Subject: 300 W servo motor with a holding brake

We build small lifting and transfer units for packaging lines. Many of their axes are vertical, and the load must stay up when the power fails. We need an AC servo motor with a built-in holding brake and an optical encoder, 6,000 a year.

It gives 300 W on our 200 V class drive: 0.95 N m at 3,000 rpm, 2.86 N m peak, 4,500 rpm at most. Without power, the brake holds at least the rated torque. Its 24 V supply may sag by a tenth and gives 0.5 A. The drive needs 2,500 lines a turn with an index, and the rotor's position at power-up, on a 5 V supply.

The motor fits our 76 mm square flange pattern: pilot 70 h7, 3 mm high, and four 5.5 mm holes on a 90 mm circle, with the screws driven from behind. The shaft is 14 h6 and ends 30 mm in front of the mounting face, with a 5 x 5 x 20 mm key. A belt pulls it with 245 N at the middle of those 30 mm, and 74 N may act along it. The bearings should last 20,000 hours at 3,000 rpm.

Behind the mounting face we have 165 mm. The body stays within the flange's square, except that cable outlets may stand out on one side, up to 75 mm from the axis. Mass is 2.7 kg at most.

The lines are dusty and get splashed, at up to 40 C; we ask for IP54 without the plugs. Power leads get torn, so a fitter must be able to change one without taking the motor apart. Leads end in our six-way and nine-way Mate-N-Lok plugs. Shafts must arrive undamaged.

We understand that you have the usual motor trade behind you: forging, moulding, sheet metal, casting of all kinds, machining, grinding, powder metal, presswork, extrusion, rubber, winding and catalogue suppliers.

The designer's answer:

**What the brief comes down to**

- 0.95 N m at 3,000 rpm is 0.95 x 314 = 298 W.
- The belt pulls 15 mm in front of the mounting face, so the front bearing carries more than the belt's force.
- The brake must hold 0.95 N m with worn-in friction, and release when it is hot and the supply is low.
- 165 mm must hold stator, brake and encoder in a row.

**Fitting three machines into 165 mm**

1. *Order along the shaft.* From the front come the flange with its bearing, the stator, the brake, the rear bearing and the encoder. A rear bearing ahead of the brake would leave brake and encoder on some 65 mm of overhanging shaft. Behind the brake, the overhang is 142 - 106.5 = 35.5 mm. The sections add up to 8 + 55.5 + 4 + 38 + 6 + 35.5 = 147 mm.

2. *A body in slices.* One casting from flange to rear plate would be 97.5 mm deep. At 1.5 degrees of draft its bore would close by 2.6 mm a side, all to be turned out. Instead, the stator sits in an extruded 6063 tube, whose section is constant, between short A380 die castings. Each joint has a spigot with an O-ring, 68 mm across, and 63 mm at the encoder's cover. Four M3 x 98 tie bolts run outside the seals and thread 5 mm into the flange. At 0.8 N m each clamps with about 0.8 / (0.2 x 0.003) = 1.3 kN.

3. *Concave corners.* The square sections behind the flange are hollowed at the corners, which leaves room for the heads and key of the customer's M5 screws.

**Getting 0.95 N m from a 30 mm stack**

4. *Magnets on the rotor, a coil on each tooth.* The rotor is 40 mm across and 30 mm long. Rated torque asks for 0.95 / (2 x pi x 0.02² x 0.03) = 12.6 kPa of shear in the gap, moderate for neodymium magnets. A distributed winding would cross its end turns and need more length. Twelve tooth coils stand only 6.8 mm out of the stack.

5. *Winding.* Each coil has 66 turns of 0.5 mm wire, four coils in series a phase, in star. I estimate 0.47 N m per ampere when hot. That means 2.0 A rated and 6.1 A peak before friction, and an induced 0.47 / 1.73 x 471 = 128 V at 4,500 rpm, which leaves the drive room. The wire then carries 2.0 / 0.196 = 10 A/mm². This is high, so heat-conducting epoxy ties the coils to the housing.

6. *Smooth turning.* Eight poles and twelve slots cog every 15 degrees. Two rows of magnets, 7.5 degrees apart, oppose each other's main ripple. A magnet pulls outward with only 0.0035 x 0.018 x 471² = 14 N at top speed. Glue holds that, and a glass band backs it up.

7. *Joining 24 coil ends.* A ring board behind the stator replaces hand-laced wires. It carries the phase socket, which stands through a window in the centre plate.

**Carrying the belt**

8. *Bearings.* A 6202 in the flange is fixed. A 6201 slides in the rear plate under a 50 N wave washer, so the housing may grow. The bearings are 94.5 mm apart, which gives 245 x 27 / 94.5 = 70 N at the rear and 315 N in front. With 74 N along the shaft and the preload, the front one sees about 410 N equivalent. Its life is (7,650 / 410)³ million turns, about 36,000 hours at 3,000 rpm.

9. *Shaft.* It is C45. The weakest section under the belt is the 14.5 mm grinding relief at the front bearing's shoulder: 6,300 N mm / 300 mm³ = 21 MPa. Even tripled for the notch, that is far below C45's fatigue limit of about 250 MPa. The shaft steps up to 15 mm at 4 mm in front of the mounting face. A pulley stops there, 1 mm clear of the flange's nose.

**Holding a load without power**

10. *Springs, not magnets.* A permanent-magnet brake has no backlash, but its coil must cancel the magnet within a window of current. Here current falls from 24 / 58 = 0.41 A cold to 21.6 / 76 = 0.28 A at 100 C and low supply. A spring-applied brake needs only a minimum.

11. *Torque.* Six springs of about 20 N clamp a disc at a mean radius of 21.75 mm: 2 x 0.25 x 120 x 0.02175 = 1.3 N m. If friction drops to 0.2, 1.04 N m remain. I estimate the coil's pull at 155 N when hot, at 21.6 V and the widest gap.

12. *The gap.* It is 0.15 mm, so armature, end plate and spacers are ground and the lining is fine-turned.

**Feedback and leads**

13. *Encoder.* A bought 38 mm hollow-shaft unit brings its own bearings and optics. At 4,500 rpm it sends 2,500 x 75 = 188 kHz, and it is good for 300. Slots in its tether trim it by 8 degrees each way, 32 electrical.

14. *A power lead that can be changed.* The lead ends in two small plugs and an earth lug under a moulded hood. A hatch about 19 mm square lets a fitter reach the sockets.

**Making it, at 6,000 a year**

- Flange, centre plate, brake housing, rear plate and cover: die-cast with drafted walls and 0.5 mm of stock on fitted faces; turned, drilled, painted.
- Stator housing: extruded, sawn, bored from both ends.
- Laminations: 360,000 of each kind, stamped and interlocked in the die.
- Keeper, brake plates, shim, balancing plates and tether: stamped.
- Shaft, field core and spacers: turned; shaft seats and spacer ends ground.
- Brake hub: sintered. Friction disc: pressed, its rim turned.
- Tie bolts: headed, threads rolled. Brake springs: coiled. Ring board: etched.
- Insulators, hood, clamp and cap: moulded. Bush: pressed rubber. Liners, gasket and label: die-cut.
- Bought: bearings, seals, encoder, magnets, connectors, gland, keys and most screws.

**Assembly**

1. Wind the stator, solder its board, shrink it into the housing along a guide pin, and pot it.
2. Build the rotor on the shaft; add keeper, front bearing and flange.
3. Stand the shaft's output end on an anvil, so that later pressing loads no ball of the front bearing. Lower the stator over the rotor on a guide.
4. Add centre plate and brake magnet, then hub, springs, shim, armature, spacers, disc and end plate.
5. Fit brake housing and tie bolts, then rear bearing and rear plate.
6. Fit and trim the encoder, plug in its lead, close the cover.
7. Plug in the power lead, fix its earth lug and hood. Test, then add key and shaft cap.

**Check against the brief**

- 0.95 and 2.86 N m, 4,500 rpm: to be tested. Winding heat at 40 C is the doubt and has to be worked out, the brake's 10 W included; past class F, the stack must grow into the 18 mm left. There is no thermal sensor, so the drive must limit it: ask the buyer whether it can.
- Holding 0.95 N m: 1.3 N m calculated, but 1.04 at poor friction, and 0.94 if the springs are also a tenth weak. Not shown until both are measured; if short, the springs must be stiffer.
- Brake supply: current met, 0.41 of 0.5 A. Release at 21.6 V when hot: to be tested.
- Encoder signals: met, 2,500 lines, index, and UVW at power-up, on 5 V.
- Bearing life: met for fatigue, about 36,000 hours calculated for the front bearing, against 20,000. Grease life and the encoder's own bearings: to be tested.
- Flange: met, pilot 70 x 3 mm, four 5.5 mm holes on 90 mm. Shaft: open; 26 of its 30 mm are 14 mm in diameter, and if the buyer's pulleys need more, the 15 mm step must be shortened.
- Length: met, 147 of 165 mm. Body within the square: met, 76 mm at most. Outlets without their leads: met, 39.5 + 24.8 = 64.3 of 75 mm from the axis.
- Mass: 2.4 kg estimated, to be weighed.
- IP54: to be tested.
- Changing the power lead: met, the 14 mm phase plug passes the 19.4 mm hatch. Plugs on the leads: six and nine ways; the series, Mini Universal, is to be agreed.
- Shaft in transit: covered by a cap; to be tested.

Weak spots still open: the braked shaft has a little over 1 degree of play, 0.7 in the spline and 0.4 at the armature; the buyer must say if a load may sag that far. The encoder's lead leaves sideways: bent at four diameters, it reaches 46.5 + 26 + 6.5 = 79 mm, past the 75 for outlets. Unless that is allowed, its outlet must turn along the body. Changing this lead means taking off the cover.

design.py (build123d, millimetres) builds the pieces and their assembly, and ends with product, the parts list, where each made piece names the folder of its shop programs. Its other words: bodies: what moves as one, the first standing still; joins: how the copies of a body hold; joints: a tree, each at 0 in the pose drawn; after: joints that move first; loose: taken away before the rest moves; stops: copies that meet at the end of a range; springs: their two ends; cables: drawn only; order: each copy with the way it comes from, and how far; show: about six seconds of the product at work; yearly: how many are made in a year; spec: the ratings, loads, sizes and flows of such a product; drives: what moves each axis; tools: tool points with their payload. Part 1 of 3:

FILE: design.py
"""AC servo motor, 300 W, 200 V class, with holding brake and optical encoder.

Every piece is built about the z axis, which runs rearward along the shaft; +x is the cable side, +y the label side.
Sizes named Z_... are distances behind the mounting face.
"""

import math

from build123d import *


# ---- Stations along the body
FLANGE_T = 8
HOUSING_L = 55.5
CENTRE_T = 4
BRAKE_HOUSING_L = 38
REAR_T = 6
COVER_L = 35.5
Z_CENTRE_PLATE = FLANGE_T + HOUSING_L
Z_BRAKE_HOUSING = Z_CENTRE_PLATE + CENTRE_T
Z_REAR_PLATE = Z_BRAKE_HOUSING + BRAKE_HOUSING_L
Z_COVER = Z_REAR_PLATE + REAR_T

# ---- Common to the frame
FRAME = 76
STOCK = 0.5  # machining stock on cast faces
CAST_R = 1  # fillet of cast corners
DRAFT = 2.5  # degrees, on short walls
LEAD_IN = 0.4  # chamfer of bores, spigots and shaft steps
BORE_D = 68  # H7: stator seat and spigots
SPIGOT_L = 4
SPIGOT_PLAY = 0.04  # f7 in H7, both fine-turned; it comes off the spigot
SPIGOT_ID = 63.2
CORD, GROOVE_W, GROOVE_DEEP, GROOVE_LAND = 1.5, 2, 1.2, 1  # O-rings and their grooves
RELIEF_AT, RELIEF_R, RELIEF_EDGE = 33.7, 8.4, 1.6  # concave corners, room for a key on the mounting screws
CORNER_SCREW = (33, 21.5)  # a tie bolt; the rear screws are its mirror image
M3, M3_CLEAR = 3, 3.4
LOCK_WASHER = (3.1, 5.6, 1)  # DIN 7980 M3: bore, outside, thickness
PLAIN_WASHER = (3.2, 7, 0.5)  # ISO 7089 M3
SEALING_RING, SPOT_D = (3.5, 6, 1), 6.2  # DIN 7603 on a spot face, under each screw that passes the sealed wall
CAP_HEAD = (5.5, 3, 2.5, 1.6)  # ISO 4762 M3: diameter, height, socket and its depth

# ---- Front flange; the mounting face is the 76 mm servo flange: pilot 70 h7, four holes 5.5 on a 90 circle
FLANGE_CORNER_D, FLANGE_DRAFT = 99, 1.5
EDGE_BREAK = 0.3  # round the mounting face and its holes
MOUNT_PCD, MOUNT_HOLE = 90, 5.5
PILOT_D, PILOT_ID, PILOT_H = 70, 65, 3
NOSE_D = 32  # hub round the shaft seal
RIB_PAIR_W, RIB_SLOT_W, RIB_SLOT = 10.4, 6.8, (17.5, 30.5)  # three pairs of ribs, a slot between each pair
Z_POCKET_FLOOR, Z_SPOT_FACE, Z_INNER_FLOOR, FLANGE_TAP_DEEP = 4.5, 5.5, 7.5, 5.8
BOSS_D, LOBE_D = 42, 8  # bearing boss with a lobe for each keeper screw
SEAL_D, SEAL_W, SEAL_LIP_D = 26, 7, 23.5

# ---- Stator housing
HOUSING_W = 75.4
TUBE_D = 74.8  # floor of the grooves
TUBE_ID, TIE_BOLT_WAY = 66.4, 3.6  # as extruded
GROOVES = [(12.6, 18), (-16.2, -12.6), (-22.4, -19)]  # across each side: they leave a pad, a rib and two fins
FIN_R = 0.9
LABEL = (22, 36, 0.2)
Z_LABEL = 31

# ---- Bearings: bore, inner ring, outside, width
FRONT_BEARING = (15, 21.4, 35, 11)  # 6202
REAR_BEARING = (12, 18.4, 32, 10)  # 6201
Z_FRONT_BEARING = 6.5
Z_KEEPER = Z_FRONT_BEARING + FRONT_BEARING[3]
KEEPER_D, KEEPER_BORE, KEEPER_T, KEEPER_R, KEEPER_EAR_D = 42, 30, 3, 22.5, 9
KEEPER_NIP = 0.05  # the outer ring stands 0.02 to 0.07 proud, and the keeper springs so far until it lies on the boss
BEARING_SHIM = (25, 34.8, 0.2)  # DIN 988 25 x 35, chosen from 0.1 to 0.3 to set the nip
Z_SHOULDER = Z_FRONT_BEARING - BEARING_SHIM[2]
BEARING_GAP, BEARING_EDGE, BALL_PLAY = 0.25, 0.5, 0.02
WAVE_OD, WAVE_ID, WAVE_T, WAVE_H = 31.6, 26.4, 0.4, 1.6
FRONT_CLIP = (14.3, 3.6, 2.2, 3.4, 3.3)  # DIN 471: groove, lug height, back, lug width, gap
REAR_CLIP = (11.5, 3.3, 1.8, 3.4, 2.8)
CLIP_T, CLIP_SLOT, CLIP_HOLE = 1, 1.1, 1.7

# ---- Stator: 12 slots
SLOTS, SHEETS, SHEET_T = 12, 60, 0.5
STACK = SHEETS * SHEET_T
Z_STACK, STATOR_TURN = 29, 7.5
STATOR_D, STATOR_BORE = BORE_D + 0.1, 41  # shrunk into the housing: 0.07 to 0.1 tight, and still tight at 100 C
STATOR_PIN, PIN_HOLE, PIN_NOTCH = (3, 5), 2.98, (3.05, 1.5)  # a key at the housing's mouth, on the underside: it guides the pack in
INTERLOCK_D, INTERLOCK_PIT, INTERLOCK_H = 1.5, 1.48, 0.25  # half-sheared pegs, by which the dies join the sheets into packs
STATOR_INTERLOCK_R = 32.2
TOOTH_W, TOOTH_NECK, TOOTH_TIP = 5, 21.8, 21.3
SLOT_FLOOR, SLOT_MOUTH, SLOT_R = 30.2, 2.2, 0.7
LINER_T, LINER_OUT, LINER_MOUTH = 0.25, 2.5, 2.6  # it stands out of the stack by the creepage of 250 V, and its lips cover the tooth tips
CAP_T, CAP_R = 2.6, 1.1  # insulator over the end of each tooth
GATE_R, GATE_POCKET_D, GATE_POCKET_DEEP = 27.5, 2.8, 0.8  # under one cap: the gate's vestige stays sunk, and the stack closes the pocket
CHEEK, CHEEK_W, CHEEK_H = (20.7, 22), 8.6, 5.5  # keeps the coil off the bore
FENCE, FENCE_H = (30.1, 31.3), 8  # outer wall, which carries the ring board
COIL, NEEDLE_LANE = (22.1, 29.9), 2  # each side of a coil has 23 mm2: 66 turns of 0.5 mm wire take 20 in square lay
COIL_WIRE, COIL_ENDS = 0.5, (23.2, 28.8)  # radii of start and finish
BOARD_T = 1.6
RING_BOARD_D, RING_BOARD_ID, RING_BOARD_HOLE = 61.4, 42.4, 0.8
POTTING_FRONT, POTTING_COVER, POTTING_REAR_D = 7.7, 1.7, 62.2  # it fills the lanes between the phases, and buries coil ends and solder joints
Z_RING_BOARD = Z_STACK + STACK + FENCE_H
Z_PIN, PIN_ANGLE, PIN_FROM = Z_STACK + STACK - 2, 270 + STATOR_TURN, 32.7  # behind a tooth

# ---- Phase socket on the ring board, over a slot: Molex Micro-Fit 3.0, 3 ways
PHASE_R, PHASE_ANGLE = 27, STATOR_TURN - 180 / SLOTS
PHASE_PITCH, PHASE_PIN, PHASE_HOLE, PHASE_TAIL = 3, 0.9, 1.02, 2.6
PHASE_PEG, PHASE_PEG_D, PHASE_PEG_HOLE = (-1.96, 6), 1.2, 1.27
PHASE_SOCKET, PHASE_PLUG, PHASE_SILO, PHASE_SILO_L = (4.4, 9.7, 9.9), (4.5, 9.8, 7.6), 2.5, 6.4
PHASE_LATCH_W, PHASE_LATCH_T, PHASE_RAMP, PHASE_RAMP_AT = 2.6, 0.8, (0.7, 1.8), 7.2
Z_PHASE_SOCKET = Z_RING_BOARD + BOARD_T
Z_PHASE_PLUG = Z_PHASE_SOCKET + PHASE_SOCKET[2]

# ---- Rotor: 8 poles in two staggered rows
POLES, STAGGER = 8, 7.5
CORE_D, CORE_BORE = 33, 18
CORE_HOLE_R, CORE_HOLE = 12.7, 3  # holes and interlocks in turn
CORE_TAB_W, CORE_TAB_TIP, CORE_KEYWAY, CORE_KEYWAY_FLOOR = 2.9, 8.2, 3, 8.05  # it clocks the magnets to the shaft
NIB_W, NIB_H = 0.9, 0.6  # between the magnets
MAGNET_ARC, MAGNET_T, MAGNET_EDGE = 41, 3.2, 1.2
BAND_D = 40  # 0.5 of running gap
BALANCE_D, BALANCE_T = 38, 2

# ---- Brake: spring-applied, 1.3 N m at a friction of 0.25
Z_FIELD = 76
FIELD_D, FIELD_BORE, FIELD_L, FIELD_BEVEL = 60, 22, 14, 2.5
FIELD_SEAT_D, FIELD_SEAT_DEEP = 40, 1
WINDOW, WINDOW_DEEP = (17.5, 24), 10.5  # the coil's groove
INNER_POLE_R, OUTER_POLE_R = 14.25, 27  # circles of the springs and of the bolts
FIELD_TAP_DEEP, BOLT_TAP_DEEP = 6.5, 8
BAY_W, BAY_FLOOR = 22, 21  # open through the outer pole: the coil goes in with its socket on, and both plugs lie here
POTTING_WALL, BRAKE_COIL_L = 0.4, 9.9  # 910 turns of 0.212 mm wire, 58 ohm
BRAKE_SOCKET, BRAKE_PLUG, BRAKE_PLUG_IN, BRAKE_PITCH = (6, 4.5, 5.9), (6.8, 3.4, 4.8), 4.8, 2  # JST PH, 2 ways
BRAKE_SOCKET_AT, Z_BRAKE_SOCKET = (30, 6), 85.5  # its mouth
SPRINGS, SPRING_D, SPRING_WIRE, SPRING_FREE, SPRING_TURNS = 6, 4.5, 0.7, 13.8, 8  # 20 N each
SPRING_POCKET, SPRING_POCKET_DEEP = 4.8, 10
AIR_GAP = 0.15  # within 0.03: spacers and armature are ground, the lining is fine-turned
SHIM_T, SHIM_BORE = 0.05, 42  # non-magnetic, so that the armature lets go
PLATE_T, PLATE_STRIP = 2.8, 3  # armature and end plate, ground from strip
ARMATURE_BORE, ARMATURE_NOTCH = 23.6, 5.2
DISC_D, DISC_T, LINING_ID, DISC_RELIEF = 47, 3, 40, 0.3  # only its rim rubs
END_PLATE_D, END_PLATE_BORE, END_PLATE_EAR_D = 50, 28, 10
SPACER_D, SPACER_BORE = 5, 3.2
SPACER_L = AIR_GAP + PLATE_T + DISC_T
SPLINES, SPLINE_ROOT, SPLINE_TIP, SPLINE_W, SPLINE_PLAY = 18, 19.4, 22.4, (2.3, 1.3), 0.08
SPLINE_LEAD, PUNCH_LAND = 0.8, 0.2  # cones on hub and disc, which centre the disc as it goes on
HUB_L, HUB_BORE, HUB_NECK_D, HUB_NECK_L = 11, 11.99, 18.2, 2  # it is shrunk on
HUB_KEY, HUB_KEY_SEAT, HUB_KEYWAY, HUB_KEY_PLAY = (3, 10), 1.8, 1.4, 0.05  # DIN 6885 A 3 x 3 x 10, in D10
BOLT_ANGLES, FIELD_SCREW_ANGLES = (60, 180, 300), (0, 120, 240)
SPRING_L = SPRING_POCKET_DEEP + SHIM_T + AIR_GAP
Z_SPACER = Z_FIELD + FIELD_L + SHIM_T
Z_ARMATURE = Z_SPACER + AIR_GAP
Z_END_PLATE = Z_SPACER + SPACER_L
Z_HUB = 90.5
Z_REAR_BEARING = Z_HUB + HUB_L
Z_WAVE = Z_REAR_BEARING + REAR_BEARING[3]

# ---- Centre plate, from its front joint face
DISH_FLOOR, DISH_WALL, DISH_BORE_DEEP = 7.5, 3, 7.1  # it is bored to clear the potted winding
DOME_TOP = Z_FIELD + FIELD_SEAT_DEEP - Z_CENTRE_PLATE
DOME_T, DOME_ID, DOME_HOLE = 3, 35.4, 20
SOCKET_WAY, SOCKET_WAY_W, SOCKET_WAY_R = (23.5, 31), 14, 2  # the phase socket stands through it

# ---- Brake housing
BRAKE_HOUSING_DRAFT, BRAKE_HOUSING_W, BRAKE_HOUSING_PARTING = 1.4, 75.6, 1
NOTCH_L, NOTCH_W = 4.5, 6.8  # for the heads of the tie bolts
CORED_HOLE, CORED_DEEP, CORED_LEAD, CORED_DRAFT = 4.8, 27, 2.6, 1.3  # down each corner
TIE_BOLT_L, TIE_BOLT_SHANK, TIE_BOLT_THREAD = 98, 2.7, 10

# ---- Rear plate, from its front joint face
WEB_T = 3
REAR_BOSS_D, REAR_BOSS_FROM, REAR_HOLE = 39, -3.5, 22
COVER_BORE, COVER_SPIGOT_ID = 63, 57.6
POST_R, POST_D = 25.8, 7.5
COVER_SCREW_ANGLES, TETHER_ANGLES = (60, 180, 300), (90, 270)
Z_POSTS = Z_COVER + SPIGOT_L

# ---- Encoder cover
COVER_D, COVER_DRAFT, COVER_EDGE = 69.5, 1.3, 2
COVER_END_T, COVER_RECESS_D, COVER_RECESS_DEEP, COVER_BOSS_D = 1.8, 7, 2.8, 11
Z_COVER_SEAT = Z_COVER + COVER_L - COVER_RECESS_DEEP

# ---- Power outlet, on the far side: a hood over a hatch
Z_POWER_OUTLET, POWER_PAD, POWER_PAD_W = 86.5, 39.5, 40  # the pad's face from the axis
PAD_RELIEF, PAD_RELIEF_FLOOR = (13, 8.5), 36.8
Z_HATCH, HATCH, HATCH_R, HATCH_DRAFT = 85, 19.4, 2, 3.5  # the lead's two small plugs go in by it
HOOD_ROOM, HOOD_R, HOOD_H, HOOD_WALL, HOOD_DRAFT = (29.6, 19.4), 0.7, 24.8, 2, 0.6  # its walls keep the gland's nut from turning
HOOD_FLANGE_W, HOOD_FLANGE_T, HOOD_SCREW_GRID = 38, 3, (22, 31)
GASKET_T, GASKET_W, GASKET_SEAT, HOOD_SEAT_W = 1, 3, 0.8, 25.8  # the hood's feet stop the squeeze at 20%
EARTH_AT, Z_EARTH = 5.5, 97.8  # on the pad, under the hood
GLAND_AT, GLAND_HOLE = 11.4, 12.2  # cable gland M12 x 1.5
GLAND_D, GLAND_THREAD_L, GLAND_RING, GLAND_AF, GLAND_H, GLAND_HEX = 12, 8, 1, 15, 21, 5
GLAND_NECK, GLAND_SEAL, GLAND_BORE, GLAND_NUT_AF, GLAND_NUT_T = 12.4, 9.8, 7, 18, 5
TIE_W, TIE_T, TIE_HEAD = 2.5, 1, (5, 4.7, 3.6)  # a cable tie on the jacket stops against the gland
OUTLET_TAP_DEEP = 5.3  # blind, so that no screw passes a seal
CABLE_D, POWER_CORE_D, BRAKE_CORE_D, SIGNAL_CORE_D, CORE_LAY = 6.5, 1.5, 1.3, 0.8, 1.6

# ---- Encoder outlet, on the far side
Z_ENCODER_OUTLET, ENCODER_PAD, ENCODER_PAD_W = 129, 38.5, 18
OUTLET_HOLE, OUTLET_PITCH, CABLE_HOLE, OUTLET_WALL, JACKET_IN = 9, 22, 7, 7.5, 6
CLAMP_W, CLAMP_T, CLAMP_D, CLAMP_H, CLAMP_ROOF = 16, 3, 15, 8, 2
BUSH_D, BUSH_TIP_D, BUSH_SQUEEZE, BUSH_BORE = (12, 11), 10.6, 1, 6.1  # the cone in the clamp has room for 85% of the bush, and the rest grips the jacket
LOOP_R, LOOP_REACH, LOOP_BEND = 26.5, 26, 4.5  # slack of the encoder's cores inside the cover: radius, degrees round the axis, bend

# ---- Encoder: a 38 mm hollow-shaft unit with its own bearings, for an 8 mm stub
Z_ENCODER, ENCODER_D, ENCODER_L = 118.5, 38, 18
ENCODER_HUB_D, ENCODER_GAP, COLLAR_D, COLLAR_L = 12, 0.5, 15, 5
STUB_D, STUB_FLAT = 8, 0.5  # the flat is in line with the keyways, and the encoder's U edge with its first set screw
SET_SCREW_L, SET_SCREW_KEY = 4, 1.5  # ISO 4026 M3
M2_5, M2_5_CLEAR = 2.5, 2.8
TETHER_T, TETHER_D, TETHER_BORE, TETHER_W, TETHER_BEND_R = 0.3, 33, 19, 8, 1.2
TETHER_PAD_W, TETHER_PAD_H = 6, 0.6  # the tether bears on these pads only, and so is free to flex both ways
TETHER_SCREW_R, TETHER_TAP_DEEP, TETHER_KNEE, TETHER_SLOPE = 13.5, 5.5, 19.2, 60
TETHER_FOOT, TETHER_FOOT_W, TETHER_TRIM = (22.6, 29.5), 15, 8  # degrees each way: 32 electrical
SOCKET_AT, SOCKET, LEAD_PLUG, LEAD_PLUG_IN = 17.5, (4.2, 11, 3), (5, 10, 2), 2.6  # JST SH, 9 ways
Z_TETHER = Z_ENCODER - TETHER_PAD_H - TETHER_T
Z_ENCODER_FACE = Z_ENCODER + ENCODER_L
Z_SHAFT_END = Z_ENCODER_FACE + ENCODER_GAP + COLLAR_L
Z_SET_SCREW = Z_SHAFT_END - COLLAR_L / 2

# ---- Shaft; its end is 14 h6 x 30 with a key DIN 6885 A 5 x 5 x 20
SHAFT_D, SHAFT_L = 14, 30
SHOULDER_PROUD, SHOULDER_LEAD = 1, (0.2, 0.8)  # a pulley stops on it, clear of the flange; its cone leads the seal's lip on
KEY, KEY_SEAT, KEY_GRIP, Z_KEY, KEY_ANGLE = (5, 20), 3, 0.02, -17, 150
JOURNAL_GRIP, CORE_GRIP = 0.01, 0.08  # interference in the bearings (k5), and of the knurl in rotor core and balancing plates
Z_COLLAR_END = Z_STACK - BALANCE_T
SHAFT_STEPS = [  # diameter and where it ends
    (SHAFT_D, -PILOT_H - SHOULDER_PROUD),
    (FRONT_BEARING[0] + JOURNAL_GRIP, Z_KEEPER),
    (20, Z_COLLAR_END),
    (CORE_BORE + CORE_GRIP, Z_STACK + STACK + BALANCE_T + 1),  # straight knurl
    (16, Z_HUB),
    (REAR_BEARING[0] + JOURNAL_GRIP, Z_WAVE + 2.5),
    (STUB_D - 0.02, Z_SHAFT_END),
]
UNDERCUT_W, UNDERCUT_DEEP = 1.1, 0.25  # grinding reliefs
CENTRE_D = 4
CAP_D, CAP_L, CAP_WALL, CAP_RIBS, CAP_RIB_T, CAP_DRAFT, CAP_GRIP = 20.6, 25.5, 0.8, 6, 1.2, 0.6, 0.12  # shipping cap
Z_CAP = -SHAFT_L - CAP_WALL

# ---- Plugs: Mini Universal Mate-N-Lok, 4.14 pitch
PLUG_PITCH, PLUG_SILO, PLUG_SILO_L, PLUG_BODY_L, PLUG_WALL = 4.14, 3.6, 8, 15.7, 0.8
LATCH_W, LATCH_T, LATCH_GAP, LATCH_L, LATCH_ROOT, LATCH_BARB = 3.4, 1, 1.2, 14, 2, 0.7  # it keys the plug too
SHELL_W, SHELL_WALL, SHELL_LAP, SHELL_L, SHELL_NECK_H, SHELL_WAIST = 18, 1.5, 3.7, 18, 10, 15.5
SHELL_SCREW, SHELL_SCREW_SIZE, SHELL_SCREW_SUNK = (5.8, 14), (2.2, 9.5, 4, 1.6), 1
ENCODER_ROWS, POWER_ROWS = 3, 2
SLEEVE_D = 8  # heat-shrink sleeve on the power lead
LUG_HOLE, LUG_D, LUG_T, LUG_BARREL, LUG_L = 3.2, 5.7, 0.75, 3.3, 9
ON_BASE = (Align.CENTER, Align.CENTER, Align.MIN)


def slope(degrees):
    return math.tan(math.radians(degrees))


def polar(r, degrees):
    return r * math.cos(math.radians(degrees)), r * math.sin(math.radians(degrees))


def radial(r, degrees, z):
    """A place whose z points away from the axis, and whose x along it."""
    return Rot(0, 0, degrees) * Location(Plane(origin=(r, 0, z), x_dir=(0, 0, 1), z_dir=(1, 0, 0)))


def pinwheel(x, y):
    """A point and its three copies, a quarter turn apart."""
    return [(x, y), (-y, x), (-x, -y), (y, -x)]


MOUNT_HOLES = pinwheel(*polar(MOUNT_PCD / 2, 45))
TIE_BOLTS = pinwheel(*CORNER_SCREW)
REAR_SCREWS = pinwheel(CORNER_SCREW[0], -CORNER_SCREW[1])
KEEPER_SCREWS = [polar(KEEPER_R, a) for a in (0, 120, 240)]
FIELD_SCREWS = [polar(INNER_POLE_R, a) for a in FIELD_SCREW_ANGLES]
BRAKE_BOLTS = [polar(OUTER_POLE_R, a) for a in BOLT_ANGLES]
SPRING_SEATS = [polar(INNER_POLE_R, 30 + 360 / SPRINGS * k) for k in range(SPRINGS)]
POST_ANGLES = (*COVER_SCREW_ANGLES, *TETHER_ANGLES)
POSTS = [polar(POST_R, a) for a in POST_ANGLES]
COVER_SCREWS = [polar(POST_R, a) for a in COVER_SCREW_ANGLES]
TETHER_SCREWS = [(TETHER_SCREW_R, 0), (-TETHER_SCREW_R, 0)]
SET_SCREWS = [(STUB_D / 2 - STUB_FLAT, 0), (SHAFT_STEPS[-1][0] / 2, 90)]  # radius that it bears on, angle
HOOD_SCREWS = [(a * HOOD_SCREW_GRID[0] / 2, b * HOOD_SCREW_GRID[1] / 2) for a, b in ((1, 1), (-1, 1), (-1, -1), (1, -1))]
CLAMP_SCREWS = [(OUTLET_PITCH / 2, 0), (-OUTLET_PITCH / 2, 0)]
TOOTH_ANGLES = [360 / SLOTS * k for k in range(SLOTS)]
STATOR_INTERLOCKS = [polar(STATOR_INTERLOCK_R, a) for a in TOOTH_ANGLES[::2]]
CORE_HOLES = pinwheel(*polar(CORE_HOLE_R, 180 / POLES))
ROTOR_INTERLOCKS = [(x, -y) for x, y in CORE_HOLES]  # where the packs meet, the pegs of each lie in the holes of the other
PHASE_PINS = [(0, k * PHASE_PITCH) for k in (1, 0, -1)]
PHASE_PEGS = [(PHASE_PEG[0], way * PHASE_PEG[1]) for way in (1, -1)]


# ---------------------------------------------------------------- sketches that several pieces share
def half_section(*corners):
    """A half section to revolve, from corners (r, z) or (r, z, fillet radius)."""
    with BuildSketch(Plane.XZ) as section:
        Polygon(*[c[:2] for c in corners], align=None)
        for r, z, radius in [c for c in corners if len(c) > 2]:
            fillet(section.vertices().sort_by_distance((r, z, 0))[0], radius)
    return section.sketch


def ring(bore, outside, z0, z1):
    return half_section((bore / 2, z0), (outside / 2, z0), (outside / 2, z1), (bore / 2, z1))


def circles(d, spots, z=0):
    with BuildSketch(Plane.XY.offset(z)) as sketch:
        with Locations(*spots):
            Circle(d / 2)
    return sketch.sketch


def level(part, z):
    """The flat faces at that height."""
    return part.faces().filter_by(Plane.XY).filter_by_position(Axis.Z, z - 0.01, z + 0.01)


def eared_disc(d, bore, ear_d, ears):
    with BuildSketch() as sketch:
        Circle(d / 2)
        with Locations(*ears):
            Circle(ear_d / 2)
        fillet([v for v in sketch.vertices() if abs(math.hypot(v.X, v.Y) - d / 2) < 0.01 and abs(v.Y) > 0.01], 2)
        Circle(bore / 2, mode=Mode.SUBTRACT)
    return sketch.sketch


def corner_reliefs():
    with BuildSketch() as sketch:
        with Locations(*pinwheel(RELIEF_AT + FRAME / 2, RELIEF_AT + FRAME / 2)):
            RectangleRounded(FRAME + 2 * RELIEF_R, FRAME + 2 * RELIEF_R, RELIEF_R)
    return sketch.sketch


def square_outline(width, z):
    """The square with concave corners that centre plate, brake housing and rear plate share."""
    with BuildSketch(Plane.XY.offset(z)) as outline:
        Rectangle(width, width)
        add(corner_reliefs(), mode=Mode.SUBTRACT)
        fillet([v for v in outline.vertices() if max(abs(v.X), abs(v.Y)) > width / 2 - 0.01], RELIEF_EDGE)
    return outline.sketch


def spigot(d, face, way, length=SPIGOT_L):
    """Turned outline of a spigot with its O-ring groove, from the joint face toward way (1 or -1) to its end."""
    r = (d - SPIGOT_PLAY) / 2
    root, start, end = d / 2 - GROOVE_DEEP, face + way * GROOVE_LAND, face + way * (GROOVE_LAND + GROOVE_W)
    return [(r, face), (r, start), (root, start), (root, end), (r, end), (r, face + way * (length - LEAD_IN)), (r - LEAD_IN, face + way * length)]


def outlet_pad(face, width, z):
    """Section of a cable outlet's pad as cast, at the parting."""
    with BuildSketch(Plane.XY.offset(z)) as pad:
        with Locations((face + 2.5 * STOCK, 0)):
            RectangleRounded(12, width, 2, align=(Align.MAX, Align.CENTER))
    return pad.sketch


def pad_plane(face, z):
    """The finished face of an outlet's pad; its x runs along the motor."""
    return Plane(radial(face, 0, z))


# ---------------------------------------------------------------- frame
def flange_outline(z):
    """The square with clipped corners, as cast at the parting."""
    with BuildSketch(Plane.XY.offset(z)) as outline:
        Rectangle(FRAME, FRAME)
        Circle(FLANGE_CORNER_D / 2, mode=Mode.INTERSECT)
        fillet(outline.vertices(), 2)
    return outline.sketch


def front_flange_casting():
    face, back, end = -STOCK, FLANGE_T + STOCK / 2, FLANGE_T + SPIGOT_L + STOCK
    pilot, r, inner, seat = PILOT_D / 2 + STOCK, BORE_D / 2 + STOCK, SPIGOT_ID / 2, FRONT_BEARING[2] / 2 - 0.4
    boss_top = Z_KEEPER + STOCK
    with BuildPart() as casting:
        extrude(flange_outline(face), back - face, taper=FLANGE_DRAFT)
        fillet(casting.edges().group_by(Axis.Z)[-1], 0.8)
        revolve(half_section((0, -PILOT_H), (pilot - 0.1, -PILOT_H), (pilot, face, 0.6), (pilot + 1, face), (pilot + 1, back), (r + 0.1, back, 0.6), (r - 0.1, end), (0, end)), Axis.Z)
        revolve(half_section((0, end), (inner, end), (inner - 0.3, Z_INNER_FLOOR, CAST_R), (0, Z_INNER_FLOOR)), Axis.Z, mode=Mode.SUBTRACT)
        with BuildSketch(Plane.XY.offset(Z_INNER_FLOOR)):  # bearing boss
            add(eared_disc(BOSS_D + 1, 1, LOBE_D + 1, KEEPER_SCREWS))
            Circle(1)
        extrude(amount=boss_top - Z_INNER_FLOOR, taper=DRAFT)
        fillet(level(casting, Z_INNER_FLOOR)[0].inner_wires()[0].edges(), 0.8)
        lip, nose = SEAL_LIP_D / 2 - STOCK, SEAL_D / 2 - STOCK
        revolve(half_section((0, -PILOT_H), (nose + 0.1, -PILOT_H), (nose - 0.2, Z_POCKET_FLOOR - STOCK, 0.6), (lip, Z_POCKET_FLOOR - STOCK), (lip - 0.05, Z_POCKET_FLOOR + 1),
                             (lip, Z_SHOULDER + STOCK), (seat - 0.5, Z_SHOULDER + STOCK, 0.6), (seat, boss_top), (0, boss_top)), Axis.Z, mode=Mode.SUBTRACT)
        # three pockets and three slots inside the pilot
        with BuildSketch(Plane.XY.offset(-PILOT_H)) as pockets:
            Circle(PILOT_ID / 2)
            Circle(NOSE_D / 2, mode=Mode.SUBTRACT)
            with PolarLocations(PILOT_D / 4, 3):
                Rectangle(PILOT_D / 2, RIB_PAIR_W, mode=Mode.SUBTRACT)
            fillet(pockets.vertices(), 2)
            with PolarLocations(sum(RIB_SLOT) / 2, 3):
                SlotOverall(RIB_SLOT[1] - RIB_SLOT[0], RIB_SLOT_W)
        extrude(amount=Z_POCKET_FLOOR + PILOT_H, taper=DRAFT + 1, mode=Mode.SUBTRACT)
        fillet(level(casting, Z_POCKET_FLOOR).edges(), CAST_R)
        extrude(circles(MOUNT_HOLE - 0.3, MOUNT_HOLES, back), face - back, taper=DRAFT, mode=Mode.SUBTRACT)
    return casting.part


def front_flange_turned():
    """Turned outlines: the pilot from its end, the seal's seat from the front, the spigot from the rim, the bearing's seat from the rear."""
    seat, top = FRONT_BEARING[2] / 2, Z_KEEPER - KEEPER_NIP
    pilot = [(PILOT_D / 2 - LEAD_IN, -PILOT_H), (PILOT_D / 2, LEAD_IN - PILOT_H), (PILOT_D / 2, 0), (FRAME, 0)]
    nose = [(SEAL_D / 2 + LEAD_IN, -PILOT_H), (SEAL_D / 2, 2 * LEAD_IN - PILOT_H), (SEAL_D / 2, Z_POCKET_FLOOR), (SEAL_LIP_D / 2, Z_POCKET_FLOOR)]
    rear = [(FRAME, FLANGE_T), *spigot(BORE_D, FLANGE_T, 1), (SPIGOT_ID / 2 - 1, FLANGE_T + SPIGOT_L)]
    bearing = [(seat + LEAD_IN, top), (seat, top - LEAD_IN), (seat, Z_SHOULDER), (SEAL_LIP_D / 2, Z_SHOULDER)]
    return pilot, nose, rear, bearing


def make_front_flange():
    pilot, nose, rear, bearing = front_flange_turned()
    with BuildPart() as flange:
        add(front_flange_casting())
        revolve(half_section(*pilot, (FRAME, -PILOT_H)), Axis.Z, mode=Mode.SUBTRACT)
        revolve(half_section(*rear, (rear[-1][0], bearing[0][1]), *bearing, *nose[::-1], (0, -PILOT_H), (0, Z_STACK), (FRAME, Z_STACK)), Axis.Z, mode=Mode.SUBTRACT)
        extrude(circles(MOUNT_HOLE, MOUNT_HOLES), FLANGE_T, mode=Mode.SUBTRACT)
        extrude(circles(M3_CLEAR, KEEPER_SCREWS), Z_KEEPER, mode=Mode.SUBTRACT)
        extrude(circles(SPOT_D, KEEPER_SCREWS, -PILOT_H), PILOT_H + Z_SPOT_FACE, mode=Mode.SUBTRACT)
        extrude(circles(M3, TIE_BOLTS, FLANGE_T), -FLANGE_TAP_DEEP, mode=Mode.SUBTRACT)
        chamfer([edge for edge in level(flange, 0).edges() if (edge @ 0).length > PILOT_D / 2 + 1], EDGE_BREAK)
    return flange.part


def housing_section():
    """The extruded section of the stator housing."""
    with BuildSketch() as grooves:
        with PolarLocations(0, 4):
            for low, high in GROOVES:
                with Locations((FRAME / 2, (low + high) / 2)):
                    Rectangle(FRAME / 3, high - low)
        Circle(TUBE_D / 2, mode=Mode.SUBTRACT)
    with BuildSketch() as section:
        Rectangle(HOUSING_W, HOUSING_W)
        add([corner_reliefs(), grooves.sketch], mode=Mode.SUBTRACT)
        fillet([v for v in section.vertices() if max(abs(v.X), abs(v.Y)) > HOUSING_W / 2 - 0.01 or math.hypot(v.X, v.Y) < TUBE_D / 2 + 0.01], FIN_R)
        Circle(TUBE_ID / 2, mode=Mode.SUBTRACT)
        add(circles(TIE_BOLT_WAY, TIE_BOLTS), mode=Mode.SUBTRACT)
    return section.sketch


def housing_bores():
    """Bored outlines, each from its mouth: the seat of the flange's spigot, and that of the stator."""
    r, shoulder = BORE_D / 2, Z_STACK - FLANGE_T
    front = [(r + LEAD_IN, 0), (r, 2 * LEAD_IN), (r, SPIGOT_L + 0.5), (TUBE_ID / 2 - 0.3, SPIGOT_L + 2)]
    rear = [(r + LEAD_IN, HOUSING_L), (r, HOUSING_L - 2 * LEAD_IN), (r, shoulder), (TUBE_ID / 2 - 0.3, shoulder)]
    return front, rear


def make_stator_housing():
    front, rear = housing_bores()
    with BuildPart() as housing:
        extrude(housing_section(), HOUSING_L)
        revolve(half_section((0, 0), *front, *rear[::-1], (0, HOUSING_L)), Axis.Z, mode=Mode.SUBTRACT)
        with Locations(radial(PIN_FROM, PIN_ANGLE, Z_PIN - FLANGE_T)):
            Cylinder(PIN_HOLE / 2, 2 * STATOR_PIN[1], align=ON_BASE, mode=Mode.SUBTRACT)
    return housing.part


def plate_casting(thickness):
    """The square flange of centre plate and rear plate as cast, parted at half its thickness."""
    with BuildPart() as plate:
        extrude(square_outline(FRAME, thickness / 2), thickness / 2 + STOCK, both=True, taper=DRAFT)
        fillet(plate.edges().group_by(Axis.Z)[0] + plate.edges().group_by(Axis.Z)[-1], CAST_R + 0.3)
    return plate.part


def centre_plate_casting():
    r, inner, dome, hollow = BORE_D / 2 + STOCK, SPIGOT_ID / 2 - 0.3, FIELD_SEAT_D / 2 + STOCK, DOME_ID / 2
    front, back, top, roof = -SPIGOT_L - STOCK, DISH_FLOOR + DISH_WALL, DOME_TOP + STOCK, DOME_TOP - DOME_T
    with BuildPart() as casting:
        add(plate_casting(CENTRE_T))
        revolve(half_section((0, front), (r - 0.1, front), (r + 0.1, -STOCK, 0.6), (r + 1.5, -STOCK), (r + 1.5, CENTRE_T + STOCK), (r + 0.1, CENTRE_T + STOCK, 0.6),
                             (r - 0.1, back + STOCK), (dome + 0.1, back + STOCK, 0.6), (dome - 0.1, top), (0, top)), Axis.Z)
        revolve(half_section((0, front), (inner, front), (inner - 0.5, DISH_FLOOR, CAST_R), (hollow + 0.2, DISH_FLOOR, CAST_R), (hollow, roof, 0.6), (DOME_HOLE / 2 + 0.2, roof), (DOME_HOLE / 2, top), (0, top)), Axis.Z, mode=Mode.SUBTRACT)
    return casting.part


def centre_plate_turned():
    """Turned outlines of the front and of the rear, each from the rim inward."""
    back, seat = DISH_FLOOR + DISH_WALL, (FIELD_SEAT_D - SPIGOT_PLAY) / 2
    front = [(FRAME, 0), *spigot(BORE_D, 0, -1), (SPIGOT_ID / 2 - 1, -SPIGOT_L)]
    rear = [(FRAME, CENTRE_T), *spigot(BORE_D, CENTRE_T, 1, back - CENTRE_T), (seat, back), (seat, DOME_TOP - 0.3), (seat - 0.3, DOME_TOP), (DOME_HOLE / 2 - 1, DOME_TOP)]
    return front, rear


def centre_plate_bore():
    r = SPIGOT_ID / 2
    return [(r + 0.3, -SPIGOT_L), (r, 0.3 - SPIGOT_L), (r, DISH_BORE_DEEP), (r - 2, DISH_BORE_DEEP)]


def make_centre_plate():
    with BuildPart() as plate:
        add(centre_plate_casting())
        for outline, clear in zip(centre_plate_turned(), (-2 * SPIGOT_L, 2 * DOME_TOP)):
            revolve(half_section(*outline, (outline[-1][0], clear), (FRAME, clear)), Axis.Z, mode=Mode.SUBTRACT)
        revolve(half_section((0, -SPIGOT_L), *centre_plate_bore(), (0, DISH_BORE_DEEP)), Axis.Z, mode=Mode.SUBTRACT)
        extrude(circles(M3_CLEAR, TIE_BOLTS), CENTRE_T, mode=Mode.SUBTRACT)
        extrude(circles(M3_CLEAR, FIELD_SCREWS), DOME_TOP, mode=Mode.SUBTRACT)
        with BuildSketch():
            with PolarLocations(sum(SOCKET_WAY) / 2, 1, PHASE_ANGLE):
                RectangleRounded(SOCKET_WAY[1] - SOCKET_WAY[0], SOCKET_WAY_W, SOCKET_WAY_R)
        extrude(amount=DOME_TOP, mode=Mode.SUBTRACT)
    return plate.part


def hatch_core():
    """What the die's slide takes out of the pad: a relief on each side, the leads of the hood's screws, and the hatch."""
    top = POWER_PAD + 3 * STOCK
    pad = pad_plane(top, Z_POWER_OUTLET - Z_BRAKE_HOUSING)
    with BuildPart() as core:
        with BuildSketch(pad):
            with GridLocations(0, HOOD_SEAT_W + PAD_RELIEF[1], 1, 2):
                RectangleRounded(*PAD_RELIEF, HATCH_R)
        extrude(amount=PAD_RELIEF_FLOOR - top, taper=HATCH_DRAFT)
        fillet(core.edges().group_by(Axis.X)[0], 0.6)
        extrude(pad * circles(CORED_LEAD, HOOD_SCREWS), -OUTLET_TAP_DEEP - STOCK, taper=DRAFT)
        with BuildSketch(pad_plane(top, Z_HATCH - Z_BRAKE_HOUSING)):
            RectangleRounded(HATCH, HATCH, HATCH_R + STOCK)
        extrude(amount=-HATCH / 2 - 1, taper=HATCH_DRAFT)
    return core.part


def brake_housing_core():
    """The bore as cast, drafted from both ends."""
    end, mouth = BRAKE_HOUSING_L + STOCK, BORE_D / 2 - 0.4
    return half_section((0, -STOCK), (mouth, -STOCK), (mouth - end / 2 * slope(1.6), BRAKE_HOUSING_L / 2), (mouth, end), (0, end))


def brake_housing_casting():
    parting, end = BRAKE_HOUSING_PARTING, BRAKE_HOUSING_L + STOCK
    with BuildPart() as casting:
        for section in (square_outline(BRAKE_HOUSING_W, parting), outlet_pad(POWER_PAD, POWER_PAD_W, parting)):
            extrude(section, end - parting, taper=BRAKE_HOUSING_DRAFT)
            extrude(section, parting + STOCK, dir=(0, 0, -1), taper=20)
        revolve(brake_housing_core(), Axis.Z, mode=Mode.SUBTRACT)
        add(hatch_core(), mode=Mode.SUBTRACT)
        with BuildSketch(Plane.XY.offset(end)):
            with PolarLocations(0, 4):
                with Locations((CORNER_SCREW[0] - NOTCH_W / 2, CORNER_SCREW[1] - NOTCH_W / 2)):
                    RectangleRounded(3 * NOTCH_W, 1.8 * NOTCH_W, NOTCH_W / 2, align=Align.MIN)
        extrude(amount=-NOTCH_L - STOCK, taper=DRAFT, mode=Mode.SUBTRACT)
        extrude(circles(CORED_HOLE, TIE_BOLTS + REAR_SCREWS, -STOCK), CORED_DEEP + STOCK, taper=CORED_DRAFT, mode=Mode.SUBTRACT)
        for d, spots, top in ((M3_CLEAR - STOCK, TIE_BOLTS, BRAKE_HOUSING_L - NOTCH_L), (CORED_LEAD, REAR_SCREWS, end)):  # short pins from the rear steady the long ones
            extrude(circles(d, spots, top), CORED_DEEP - top, taper=CORED_DRAFT, mode=Mode.SUBTRACT)
    return casting.part


def brake_housing_bore():
    r = BORE_D / 2
    return [(r + LEAD_IN, 0), (r, 2 * LEAD_IN), (r, BRAKE_HOUSING_L - 2 * LEAD_IN), (r + LEAD_IN, BRAKE_HOUSING_L)]


def make_brake_housing():
    with BuildPart() as housing:
        add(brake_housing_casting())
        revolve(half_section((FRAME, 0), *brake_housing_bore(), (FRAME, BRAKE_HOUSING_L)), Axis.Z, mode=Mode.INTERSECT)
        split(bisect_by=Plane.YZ.offset(POWER_PAD), keep=Keep.BOTTOM)
        extrude(pad_plane(POWER_PAD, Z_POWER_OUTLET - Z_BRAKE_HOUSING) * circles(M3, HOOD_SCREWS), -OUTLET_TAP_DEEP, mode=Mode.SUBTRACT)
        extrude(pad_plane(POWER_PAD, Z_EARTH - Z_BRAKE_HOUSING) * circles(M3, [(0, -EARTH_AT)]), -OUTLET_WALL, mode=Mode.SUBTRACT)
        extrude(circles(M3_CLEAR, TIE_BOLTS), BRAKE_HOUSING_L, mode=Mode.SUBTRACT)
        extrude(circles(M3, REAR_SCREWS, BRAKE_HOUSING_L), CORED_DEEP - BRAKE_HOUSING_L, mode=Mode.SUBTRACT)
    return housing.part


def rear_plate_casting():
    r, inner, cover, tray = BORE_D / 2 + STOCK, SPIGOT_ID / 2 - 0.3, COVER_BORE / 2 + STOCK, COVER_SPIGOT_ID / 2
    boss, seat, hole = REAR_BOSS_D / 2, REAR_BEARING[2] / 2 - 0.4, REAR_HOLE / 2 - STOCK
    front, web, top, floor = -SPIGOT_L - STOCK, REAR_T - WEB_T, REAR_T + SPIGOT_L + STOCK, Z_WAVE + WAVE_H - Z_REAR_PLATE - STOCK
    with BuildPart() as casting:
        add(plate_casting(REAR_T))
        revolve(half_section((0, front), (r - 0.1, front), (r + 0.1, -STOCK, 0.6), (r + 1.5, -STOCK), (r + 1.5, REAR_T + STOCK), (cover + 0.1, REAR_T + STOCK, 0.6), (cover - 0.1, top), (0, top)), Axis.Z)
        revolve(half_section((0, front), (inner, front), (inner - 0.4, web, CAST_R), (boss + 0.3, web, CAST_R), (boss, REAR_BOSS_FROM - STOCK), (seat, REAR_BOSS_FROM - STOCK),
                             (seat - 0.45, floor, 0.6), (hole, floor), (hole - 0.15, top), (0, top)), Axis.Z, mode=Mode.SUBTRACT)
        with BuildSketch(Plane.XY.offset(top)) as trough:  # between dome and spigot; five posts stand in it
            Circle(tray)
            Circle(boss, mode=Mode.SUBTRACT)
            for angle in POST_ANGLES:
                with Locations(Rot(0, 0, angle) * Pos(POST_R - 2, 0)):
                    Rectangle(20, POST_D, mode=Mode.SUBTRACT)
            fillet(trough.vertices(), 1.2)
        extrude(amount=REAR_T - top, taper=2 * DRAFT, mode=Mode.SUBTRACT)
        fillet(level(casting, REAR_T).edges(), 0.6)
    return casting.part


def rear_plate_turned():
    """Turned outlines: the front from the rim inward, the bearing's bore, and the rear."""
    seat, floor, top = REAR_BEARING[2] / 2 + 0.01, Z_WAVE + WAVE_H - Z_REAR_PLATE, REAR_T + SPIGOT_L
    front = [(FRAME, 0), *spigot(BORE_D, 0, -1), (SPIGOT_ID / 2 - 2, -SPIGOT_L)]
    bore = [(REAR_BOSS_D / 2 + 1, REAR_BOSS_FROM), (seat + LEAD_IN, REAR_BOSS_FROM), (seat, REAR_BOSS_FROM + LEAD_IN), (seat, floor), (REAR_HOLE / 2, floor), (REAR_HOLE / 2, top)]
    rear = [(FRAME, REAR_T), *spigot(COVER_BORE, REAR_T, 1)]
    return front, bore, rear


def make_rear_plate():
    front, bore, rear = rear_plate_turned()
    with BuildPart() as plate:
        add(rear_plate_casting())
        revolve(half_section(*front, *bore, *rear[::-1]), Axis.Z, mode=Mode.INTERSECT)
        extrude(circles(M3_CLEAR, REAR_SCREWS), REAR_T, mode=Mode.SUBTRACT)
        extrude(circles(M3, POSTS), REAR_T + SPIGOT_L, mode=Mode.SUBTRACT)
    return plate.part


def cover_casting():
    r, mouth, roof = COVER_D / 2, COVER_BORE / 2 - 0.4, COVER_L - COVER_END_T
    outlet = Z_ENCODER_OUTLET - Z_COVER
    with BuildPart() as casting:
        revolve(half_section((0, -STOCK), (r, -STOCK), (r - COVER_L * slope(COVER_DRAFT), COVER_L, COVER_EDGE), (0, COVER_L)), Axis.Z)
        extrude(outlet_pad(ENCODER_PAD, ENCODER_PAD_W, -STOCK), outlet + (OUTLET_PITCH + CLAMP_W) / 2 - 3 + STOCK, taper=COVER_DRAFT)
        inner = mouth - roof * slope(1.6)
        revolve(half_section((0, -STOCK), (mouth, -STOCK), (inner, roof, 1.5), (0, roof)), Axis.Z, mode=Mode.SUBTRACT)
        with BuildSketch(Plane.XY.offset(roof + 1)):  # a boss for each screw, tied to the wall
            with PolarLocations(POST_R, len(COVER_SCREWS), COVER_SCREW_ANGLES[0]):
                Circle(COVER_BOSS_D / 2)
                Rectangle(COVER_BORE / 2 - POST_R, COVER_BOSS_D, align=(Align.MIN, Align.CENTER))
        extrude(amount=-COVER_RECESS_DEEP - 1, taper=2 * DRAFT)
        extrude(circles(COVER_RECESS_D, COVER_SCREWS, COVER_L), STOCK - COVER_RECESS_DEEP, taper=2 * DRAFT, mode=Mode.SUBTRACT)
        fillet(level(casting, COVER_L + STOCK - COVER_RECESS_DEEP).edges(), 0.5)
    return casting.part


def cover_bore():
    r = COVER_BORE / 2
    return [(r + LEAD_IN, 0), (r, 2 * LEAD_IN), (r, SPIGOT_L + 0.5), (r - 1.5, SPIGOT_L + 2)]


def make_encoder_cover():
    with BuildPart() as cover:
        add(cover_casting())
        revolve(half_section((0, -1), (FRAME, -1), (FRAME, 0), *cover_bore(), (0, cover_bore()[-1][1])), Axis.Z, mode=Mode.SUBTRACT)
        split(bisect_by=Plane.YZ.offset(ENCODER_PAD), keep=Keep.BOTTOM)
        pad = pad_plane(ENCODER_PAD, Z_ENCODER_OUTLET - Z_COVER)
        extrude(pad * circles(OUTLET_HOLE, [(0, 0)]), -OUTLET_WALL - 2, mode=Mode.SUBTRACT)
        extrude(pad * circles(M3, CLAMP_SCREWS), -OUTLET_TAP_DEEP, mode=Mode.SUBTRACT)
        extrude(circles(M3_CLEAR, COVER_SCREWS), COVER_L, mode=Mode.SUBTRACT)
        extrude(circles(SPOT_D, COVER_SCREWS, COVER_L), -COVER_RECESS_DEEP, mode=Mode.SUBTRACT)
    return cover.part


def make_tie_bolt():
    with BuildPart() as bolt:
        add(cap_screw(TIE_BOLT_L))
        revolve(ring(TIE_BOLT_SHANK, M3 + 1, TIE_BOLT_THREAD - TIE_BOLT_L, 0), Axis.Z, mode=Mode.SUBTRACT)
    return bolt.part


def make_shaft_cap():
    r, lean, grip, wall = CAP_D / 2, CAP_L * slope(CAP_DRAFT), SHAFT_D / 2 - CAP_GRIP, CAP_WALL / 2
    with BuildPart() as rib:
        extrude(half_section((grip, wall), (r - lean - wall, wall), (r - wall, CAP_L - 1), (grip + 1, CAP_L - 1), (grip + lean, CAP_L - 4)), CAP_WALL, both=True)
        with BuildSketch(Plane.YZ):
            Trapezoid(CAP_RIB_T, CAP_L, 90 - CAP_DRAFT, align=(Align.CENTER, Align.MIN))
        extrude(amount=CAP_D, mode=Mode.INTERSECT)
    with BuildPart() as cap:
        revolve(half_section((0, 0), (r - lean, 0, 1), (r, CAP_L), (r - CAP_WALL, CAP_L), (r - lean - CAP_WALL, CAP_WALL, 0.3), (0, CAP_WALL)), Axis.Z)
        with PolarLocations(0, CAP_RIBS, 180 / CAP_RIBS):  # crush ribs: they take a set on the shaft and grip it; the key lies between two of them
            add(rib.part)
    return cap.part


# ---------------------------------------------------------------- stator
def slot_corners():
    """Half a slot that lies along +x: the corner of its mouth, where the tooth's flank begins, and the corner at its floor."""
    half = math.radians(180 / SLOTS)
    flank = lambda u: (u * math.cos(half) + TOOTH_W / 2 * math.sin(half), u * math.sin(half) - TOOTH_W / 2 * math.cos(half))
    return (TOOTH_TIP, SLOT_MOUTH / 2), flank(TOOTH_NECK), flank((SLOT_FLOOR - TOOTH_W / 2 * math.sin(half)) / math.cos(half))


def slot_outline():
    half = [(STATOR_BORE / 2 - 1, SLOT_MOUTH / 2), *slot_corners()]
    return half + [(x, -y) for x, y in half[::-1]]


def slots():
    with BuildSketch() as slot:
        Polygon(*slot_outline()[::-1], align=None)
        fillet([v for v in slot.vertices() if abs(v.Y) > SLOT_MOUTH], SLOT_R)
    with BuildSketch() as pattern:
        with PolarLocations(0, SLOTS, 180 / SLOTS):
            add(slot.sketch)
    return pattern.sketch


def pin_notch():
    with BuildSketch() as notch:
        with Locations((0, -STATOR_D / 2)):
            RectangleRounded(PIN_NOTCH[0], 2 * PIN_NOTCH[1], 0.3)
    return notch.sketch


def make_stator_lamination():
    with BuildPart() as sheet:
        with BuildSketch():
            Circle(STATOR_D / 2)
            Circle(STATOR_BORE / 2, mode=Mode.SUBTRACT)
            add([slots(), pin_notch()], mode=Mode.SUBTRACT)
        extrude(amount=SHEET_T)
        extrude(circles(INTERLOCK_D, STATOR_INTERLOCKS), -INTERLOCK_H)
        extrude(circles(INTERLOCK_PIT, STATOR_INTERLOCKS, SHEET_T), -INTERLOCK_H, mode=Mode.SUBTRACT)
    return sheet.part


def liner_corners():
    """Half of the liner's outer face: the edge of its lip, and its two folds."""
    mouth, neck, floor = (Vector(*p) for p in slot_corners())
    return mouth + (neck - mouth) * (LINER_MOUTH - SLOT_MOUTH) / 2 / (neck - mouth).Y, neck, floor


def make_slot_liner():
    half = [(p.X, p.Y) for p in liner_corners()]
    with BuildPart() as liner:
        with BuildSketch():
            with BuildLine():
                FilletPolyline(*half, *[(x, -y) for x, y in half[::-1]], radius=SLOT_R)
                offset(amount=LINER_T, side=Side.RIGHT)
            make_face()
        extrude(amount=STACK + 2 * LINER_OUT)
    return liner.part


def cheeks(width, z):
    with BuildSketch(Plane.XY.offset(z)) as pattern:
        with PolarLocations(sum(CHEEK) / 2, SLOTS):
            Rectangle(CHEEK[1] - CHEEK[0], width)
    return pattern.sketch


def insulator_body():
    with BuildSketch(Plane.YZ.offset(CHEEK[0] + 0.5)) as cap:
        Rectangle(TOOTH_W, CAP_T, align=(Align.CENTER, Align.MIN))
        fillet(cap.vertices().group_by(Axis.Y)[-1], CAP_R)
    with BuildPart() as insulator:
        lean = FENCE_H * slope(1)
        revolve(half_section((FENCE[0], 0), (FENCE[1], 0), (FENCE[1] - lean, FENCE_H), (FENCE[0] + lean, FENCE_H)), Axis.Z)
        for angle in TOOTH_ANGLES:
            extrude(cap.sketch.rotate(Axis.Z, angle), FENCE[0] - CHEEK[0])
        extrude(cheeks(TOOTH_W, 0), CAP_T)
        extrude(cheeks(CHEEK_W, CAP_T), CHEEK_H - CAP_T, taper=1)
        extrude(slots(), CAP_T, mode=Mode.SUBTRACT)  # the ends of the liners stand in these, and locate it
    return insulator.part

def make_end_insulator():
    with BuildPart() as insulator:
        add(insulator_body())
        extrude(circles(GATE_POCKET_D, [(GATE_R, 0)]), GATE_POCKET_DEEP, taper=2 * DRAFT, mode=Mode.SUBTRACT)
    return insulator.part


def wound_tooth():
    """The envelope of the turns on a tooth that lies along +x, with their two ends; half the needle's lane stays free on each side."""
    half = 180 / SLOTS
    sides = [u * slope(half) - NEEDLE_LANE / 2 / math.cos(math.radians(half)) for u in COIL]
    builds = [side - TOOTH_W / 2 - LINER_T for side in sides]
    plan, section = list(zip(COIL, sides)), [(u, STACK / 2 + CAP_T + build) for u, build in zip(COIL, builds)]
    with BuildPart() as envelope:
        with BuildSketch():
            Polygon(*[(u, -v) for u, v in plan], *plan[::-1], align=None)
        extrude(amount=STACK, both=True)
        extrude(half_section(*[(u, -z) for u, z in section], *section[::-1]), STACK, both=True, mode=Mode.INTERSECT)
        fillet([edge for edge in envelope.edges() if COIL[0] + 1 < edge.center().X < COIL[1] - 1], builds[0])
        Cylinder(COIL[1], 2 * STACK, mode=Mode.INTERSECT)
        extrude(circles(COIL_WIRE, [(r, 0) for r in COIL_ENDS]), STACK / 2 + FENCE_H + BOARD_T + 0.7)  # up through the ring board
    return envelope.part


def make_stator_coil():
    with BuildPart() as coil:
        add(wound_tooth())
        with BuildSketch(Plane.YZ):
            RectangleRounded(TOOTH_W + 2 * LINER_T, STACK + 2 * CAP_T, LINER_T / 2)  # the wire folds the liners' ends over the caps
        extrude(amount=STATOR_D, mode=Mode.SUBTRACT)
    return coil.part


def make_ring_board():
    """The phase socket stands on +x."""
    with BuildPart() as board:
        revolve(ring(RING_BOARD_ID, RING_BOARD_D, 0, BOARD_T), Axis.Z)
        extrude(circles(RING_BOARD_HOLE, [polar(r, a + 180 / SLOTS) for a in TOOTH_ANGLES for r in COIL_ENDS]), BOARD_T, mode=Mode.SUBTRACT)
        for d, spots in ((PHASE_HOLE, PHASE_PINS), (PHASE_PEG_HOLE, PHASE_PEGS)):
            extrude(circles(d, [(PHASE_R + x, y) for x, y in spots]), BOARD_T, mode=Mode.SUBTRACT)
    return board.part


def phase_socket_body():
    with BuildPart() as body:
        Box(*PHASE_SOCKET, align=ON_BASE)
        with Locations((PHASE_PEG[0], 0)):
            Box(PHASE_PEG_D + 0.4, 2 * PHASE_PEG[1] + PHASE_PEG_D + 0.4, 1.2, align=ON_BASE)
        extrude(circles(PHASE_PEG_D, PHASE_PEGS), -BOARD_T)
        extrude(circles(PHASE_PIN, PHASE_PINS), -PHASE_TAIL)
    return body.part


def make_phase_socket():
    side, (high, long) = PHASE_SOCKET[0] / 2, PHASE_RAMP
    with BuildPart() as socket:
        add(phase_socket_body())
        with Locations(*[(x, y, PHASE_SOCKET[2] - PHASE_SILO_L) for x, y in PHASE_PINS]):
            Box(PHASE_SILO + 0.1, PHASE_SILO + 0.1, PHASE_SILO_L, align=ON_BASE, mode=Mode.SUBTRACT)
        extrude(half_section((side, PHASE_RAMP_AT), (side + high, PHASE_RAMP_AT), (side, PHASE_RAMP_AT + long)), PHASE_LATCH_W / 4, both=True)
    return socket.part


def make_phase_plug():
    """Its shoulder is at z = 0; the latch hooks under the socket's ramp, and keys it."""
    side, top = PHASE_PLUG[0] / 2, PHASE_PLUG[2]
    arm, hook = side + PHASE_RAMP[0], PHASE_RAMP_AT - PHASE_SOCKET[2] - 0.1
    with BuildPart() as plug:
        Box(*PHASE_PLUG, align=ON_BASE)
        with Locations(*[(x, y, -PHASE_SILO_L) for x, y in PHASE_PINS]):
            Box(PHASE_SILO, PHASE_SILO, PHASE_SILO_L, align=ON_BASE)
        extrude(half_section((arm + PHASE_LATCH_T, hook - 1.5), (arm + PHASE_LATCH_T, top - 1), (side, top - 1), (side, top - 2), (arm, top - 2), (arm, hook), (side + 0.1, hook),
                             (arm, hook - 1.5)), PHASE_LATCH_W / 2, both=True)
    return plug.part


def make_stator_potting():
    """Epoxy, cast under vacuum round a mandrel with the stator in its housing; z = 0 is the front of the stack."""
    bore, wall, rear = STATOR_BORE / 2, TUBE_ID / 2, POTTING_REAR_D / 2
    lip, top = -FENCE_H - 1, STACK + FENCE_H + BOARD_T + POTTING_COVER
    liner, insulator, tooth = make_slot_liner(), insulator_body(), wound_tooth()
    with BuildPart() as resin:
        with BuildSketch():
            add([slots(), pin_notch()])
            Circle(BORE_D / 2, mode=Mode.INTERSECT)
            Circle(bore, mode=Mode.SUBTRACT)
        extrude(amount=STACK)
        revolve(half_section((bore, -POTTING_FRONT), (FENCE[0] - 2, -POTTING_FRONT), (FENCE[0] - 1, lip), (wall, lip), (wall, 0), (bore, 0)), Axis.Z)
        revolve(ring(2 * bore, 2 * rear, STACK, top), Axis.Z)
        extrude(circles(INTERLOCK_D, STATOR_INTERLOCKS), -INTERLOCK_H, mode=Mode.SUBTRACT)
        with Locations(radial(PIN_FROM, PIN_ANGLE - STATOR_TURN, Z_PIN - Z_STACK)):
            Cylinder(STATOR_PIN[0] / 2, STATOR_PIN[1], align=ON_BASE, mode=Mode.SUBTRACT)
        with Locations(*[Pos(0, 0, STACK / 2) * Rot(0, 0, a) for a in TOOTH_ANGLES]):
            add(tooth, mode=Mode.SUBTRACT)
        with Locations(*[Pos(0, 0, -LINER_OUT) * Rot(0, 0, a + 180 / SLOTS) for a in TOOTH_ANGLES]):
            add(liner, mode=Mode.SUBTRACT)
        with Locations(Rot(180, 0, 0), Pos(0, 0, STACK)):
            add(insulator, mode=Mode.SUBTRACT)
        revolve(ring(RING_BOARD_ID, RING_BOARD_D, STACK + FENCE_H, STACK + FENCE_H + BOARD_T), Axis.Z, mode=Mode.SUBTRACT)
        with Locations(Rot(0, 0, PHASE_ANGLE - STATOR_TURN) * Pos(PHASE_R, 0, Z_PHASE_SOCKET - Z_STACK)):
            add(phase_socket_body(), mode=Mode.SUBTRACT)
    return resin.part


# ---------------------------------------------------------------- rotor
def shaft_outline():
    """Turned outline from the output end to the encoder's stub: (r, z), with chamfers."""
    points, start = [], -SHAFT_L
    radii = [0] + [d / 2 for d, _ in SHAFT_STEPS] + [0]
    for k, (d, end) in enumerate(SHAFT_STEPS):
        r = d / 2
        across, along = SHOULDER_LEAD if k == 1 else (LEAD_IN, LEAD_IN)
        points += [(r - across, start), (r, start + along)] if radii[k] < r else [(r, start)]
        points += [(r, end - LEAD_IN), (r - LEAD_IN, end)] if radii[k + 2] < r else [(r, end)]
        start = end
    return points


def shaft_grooves():
    """Diameter, start and width of the two circlip grooves and of the reliefs at the journals' shoulders."""
    front, rear = (SHAFT_STEPS[k][0] - 2 * UNDERCUT_DEEP for k in (1, 5))
    return [(FRONT_CLIP[0], Z_FRONT_BEARING - CLIP_SLOT, CLIP_SLOT), (front, Z_KEEPER - UNDERCUT_W, UNDERCUT_W), (rear, Z_HUB, UNDERCUT_W), (REAR_CLIP[0], Z_WAVE, CLIP_SLOT)]


KEYWAYS = [  # P9 for the keys: width, length, floor, middle
    (KEY[0] - KEY_GRIP, KEY[1], SHAFT_D / 2 - KEY_SEAT, Z_KEY),
    (HUB_KEY[0] - KEY_GRIP, HUB_KEY[1], REAR_BEARING[0] / 2 - HUB_KEY_SEAT, Z_HUB + HUB_L / 2 + 0.4),
    (CORE_KEYWAY, STACK + 2 * BALANCE_T + CORE_KEYWAY, CORE_KEYWAY_FLOOR, Z_STACK + STACK / 2 + BALANCE_T),  # open to the rear
]


def make_shaft():
    with BuildPart() as shaft:
        centre = CENTRE_D / 2 / slope(30)  # it is ground between centres
        revolve(half_section((0, centre - SHAFT_L), (CENTRE_D / 2, -SHAFT_L), *shaft_outline(), (CENTRE_D / 2, Z_SHAFT_END), (0, Z_SHAFT_END - centre)), Axis.Z)
        for (d, z, width), step in zip(shaft_grooves(), (1, 1, 5, 5)):
            revolve(ring(d, SHAFT_STEPS[step][0] + 0.1, z, z + width), Axis.Z, mode=Mode.SUBTRACT)
        for width, length, floor, middle in KEYWAYS:
            with BuildSketch(Plane.YZ.offset(floor)):
                with Locations((0, middle)):
                    SlotOverall(length, width, rotation=90)
            extrude(amount=width, mode=Mode.SUBTRACT)
        with Locations((STUB_D / 2 - STUB_FLAT, 0, Z_ENCODER_FACE)):
            Box(STUB_D, STUB_D, STUB_D, align=(Align.MIN, Align.CENTER, Align.MIN), mode=Mode.SUBTRACT)
    return shaft.part
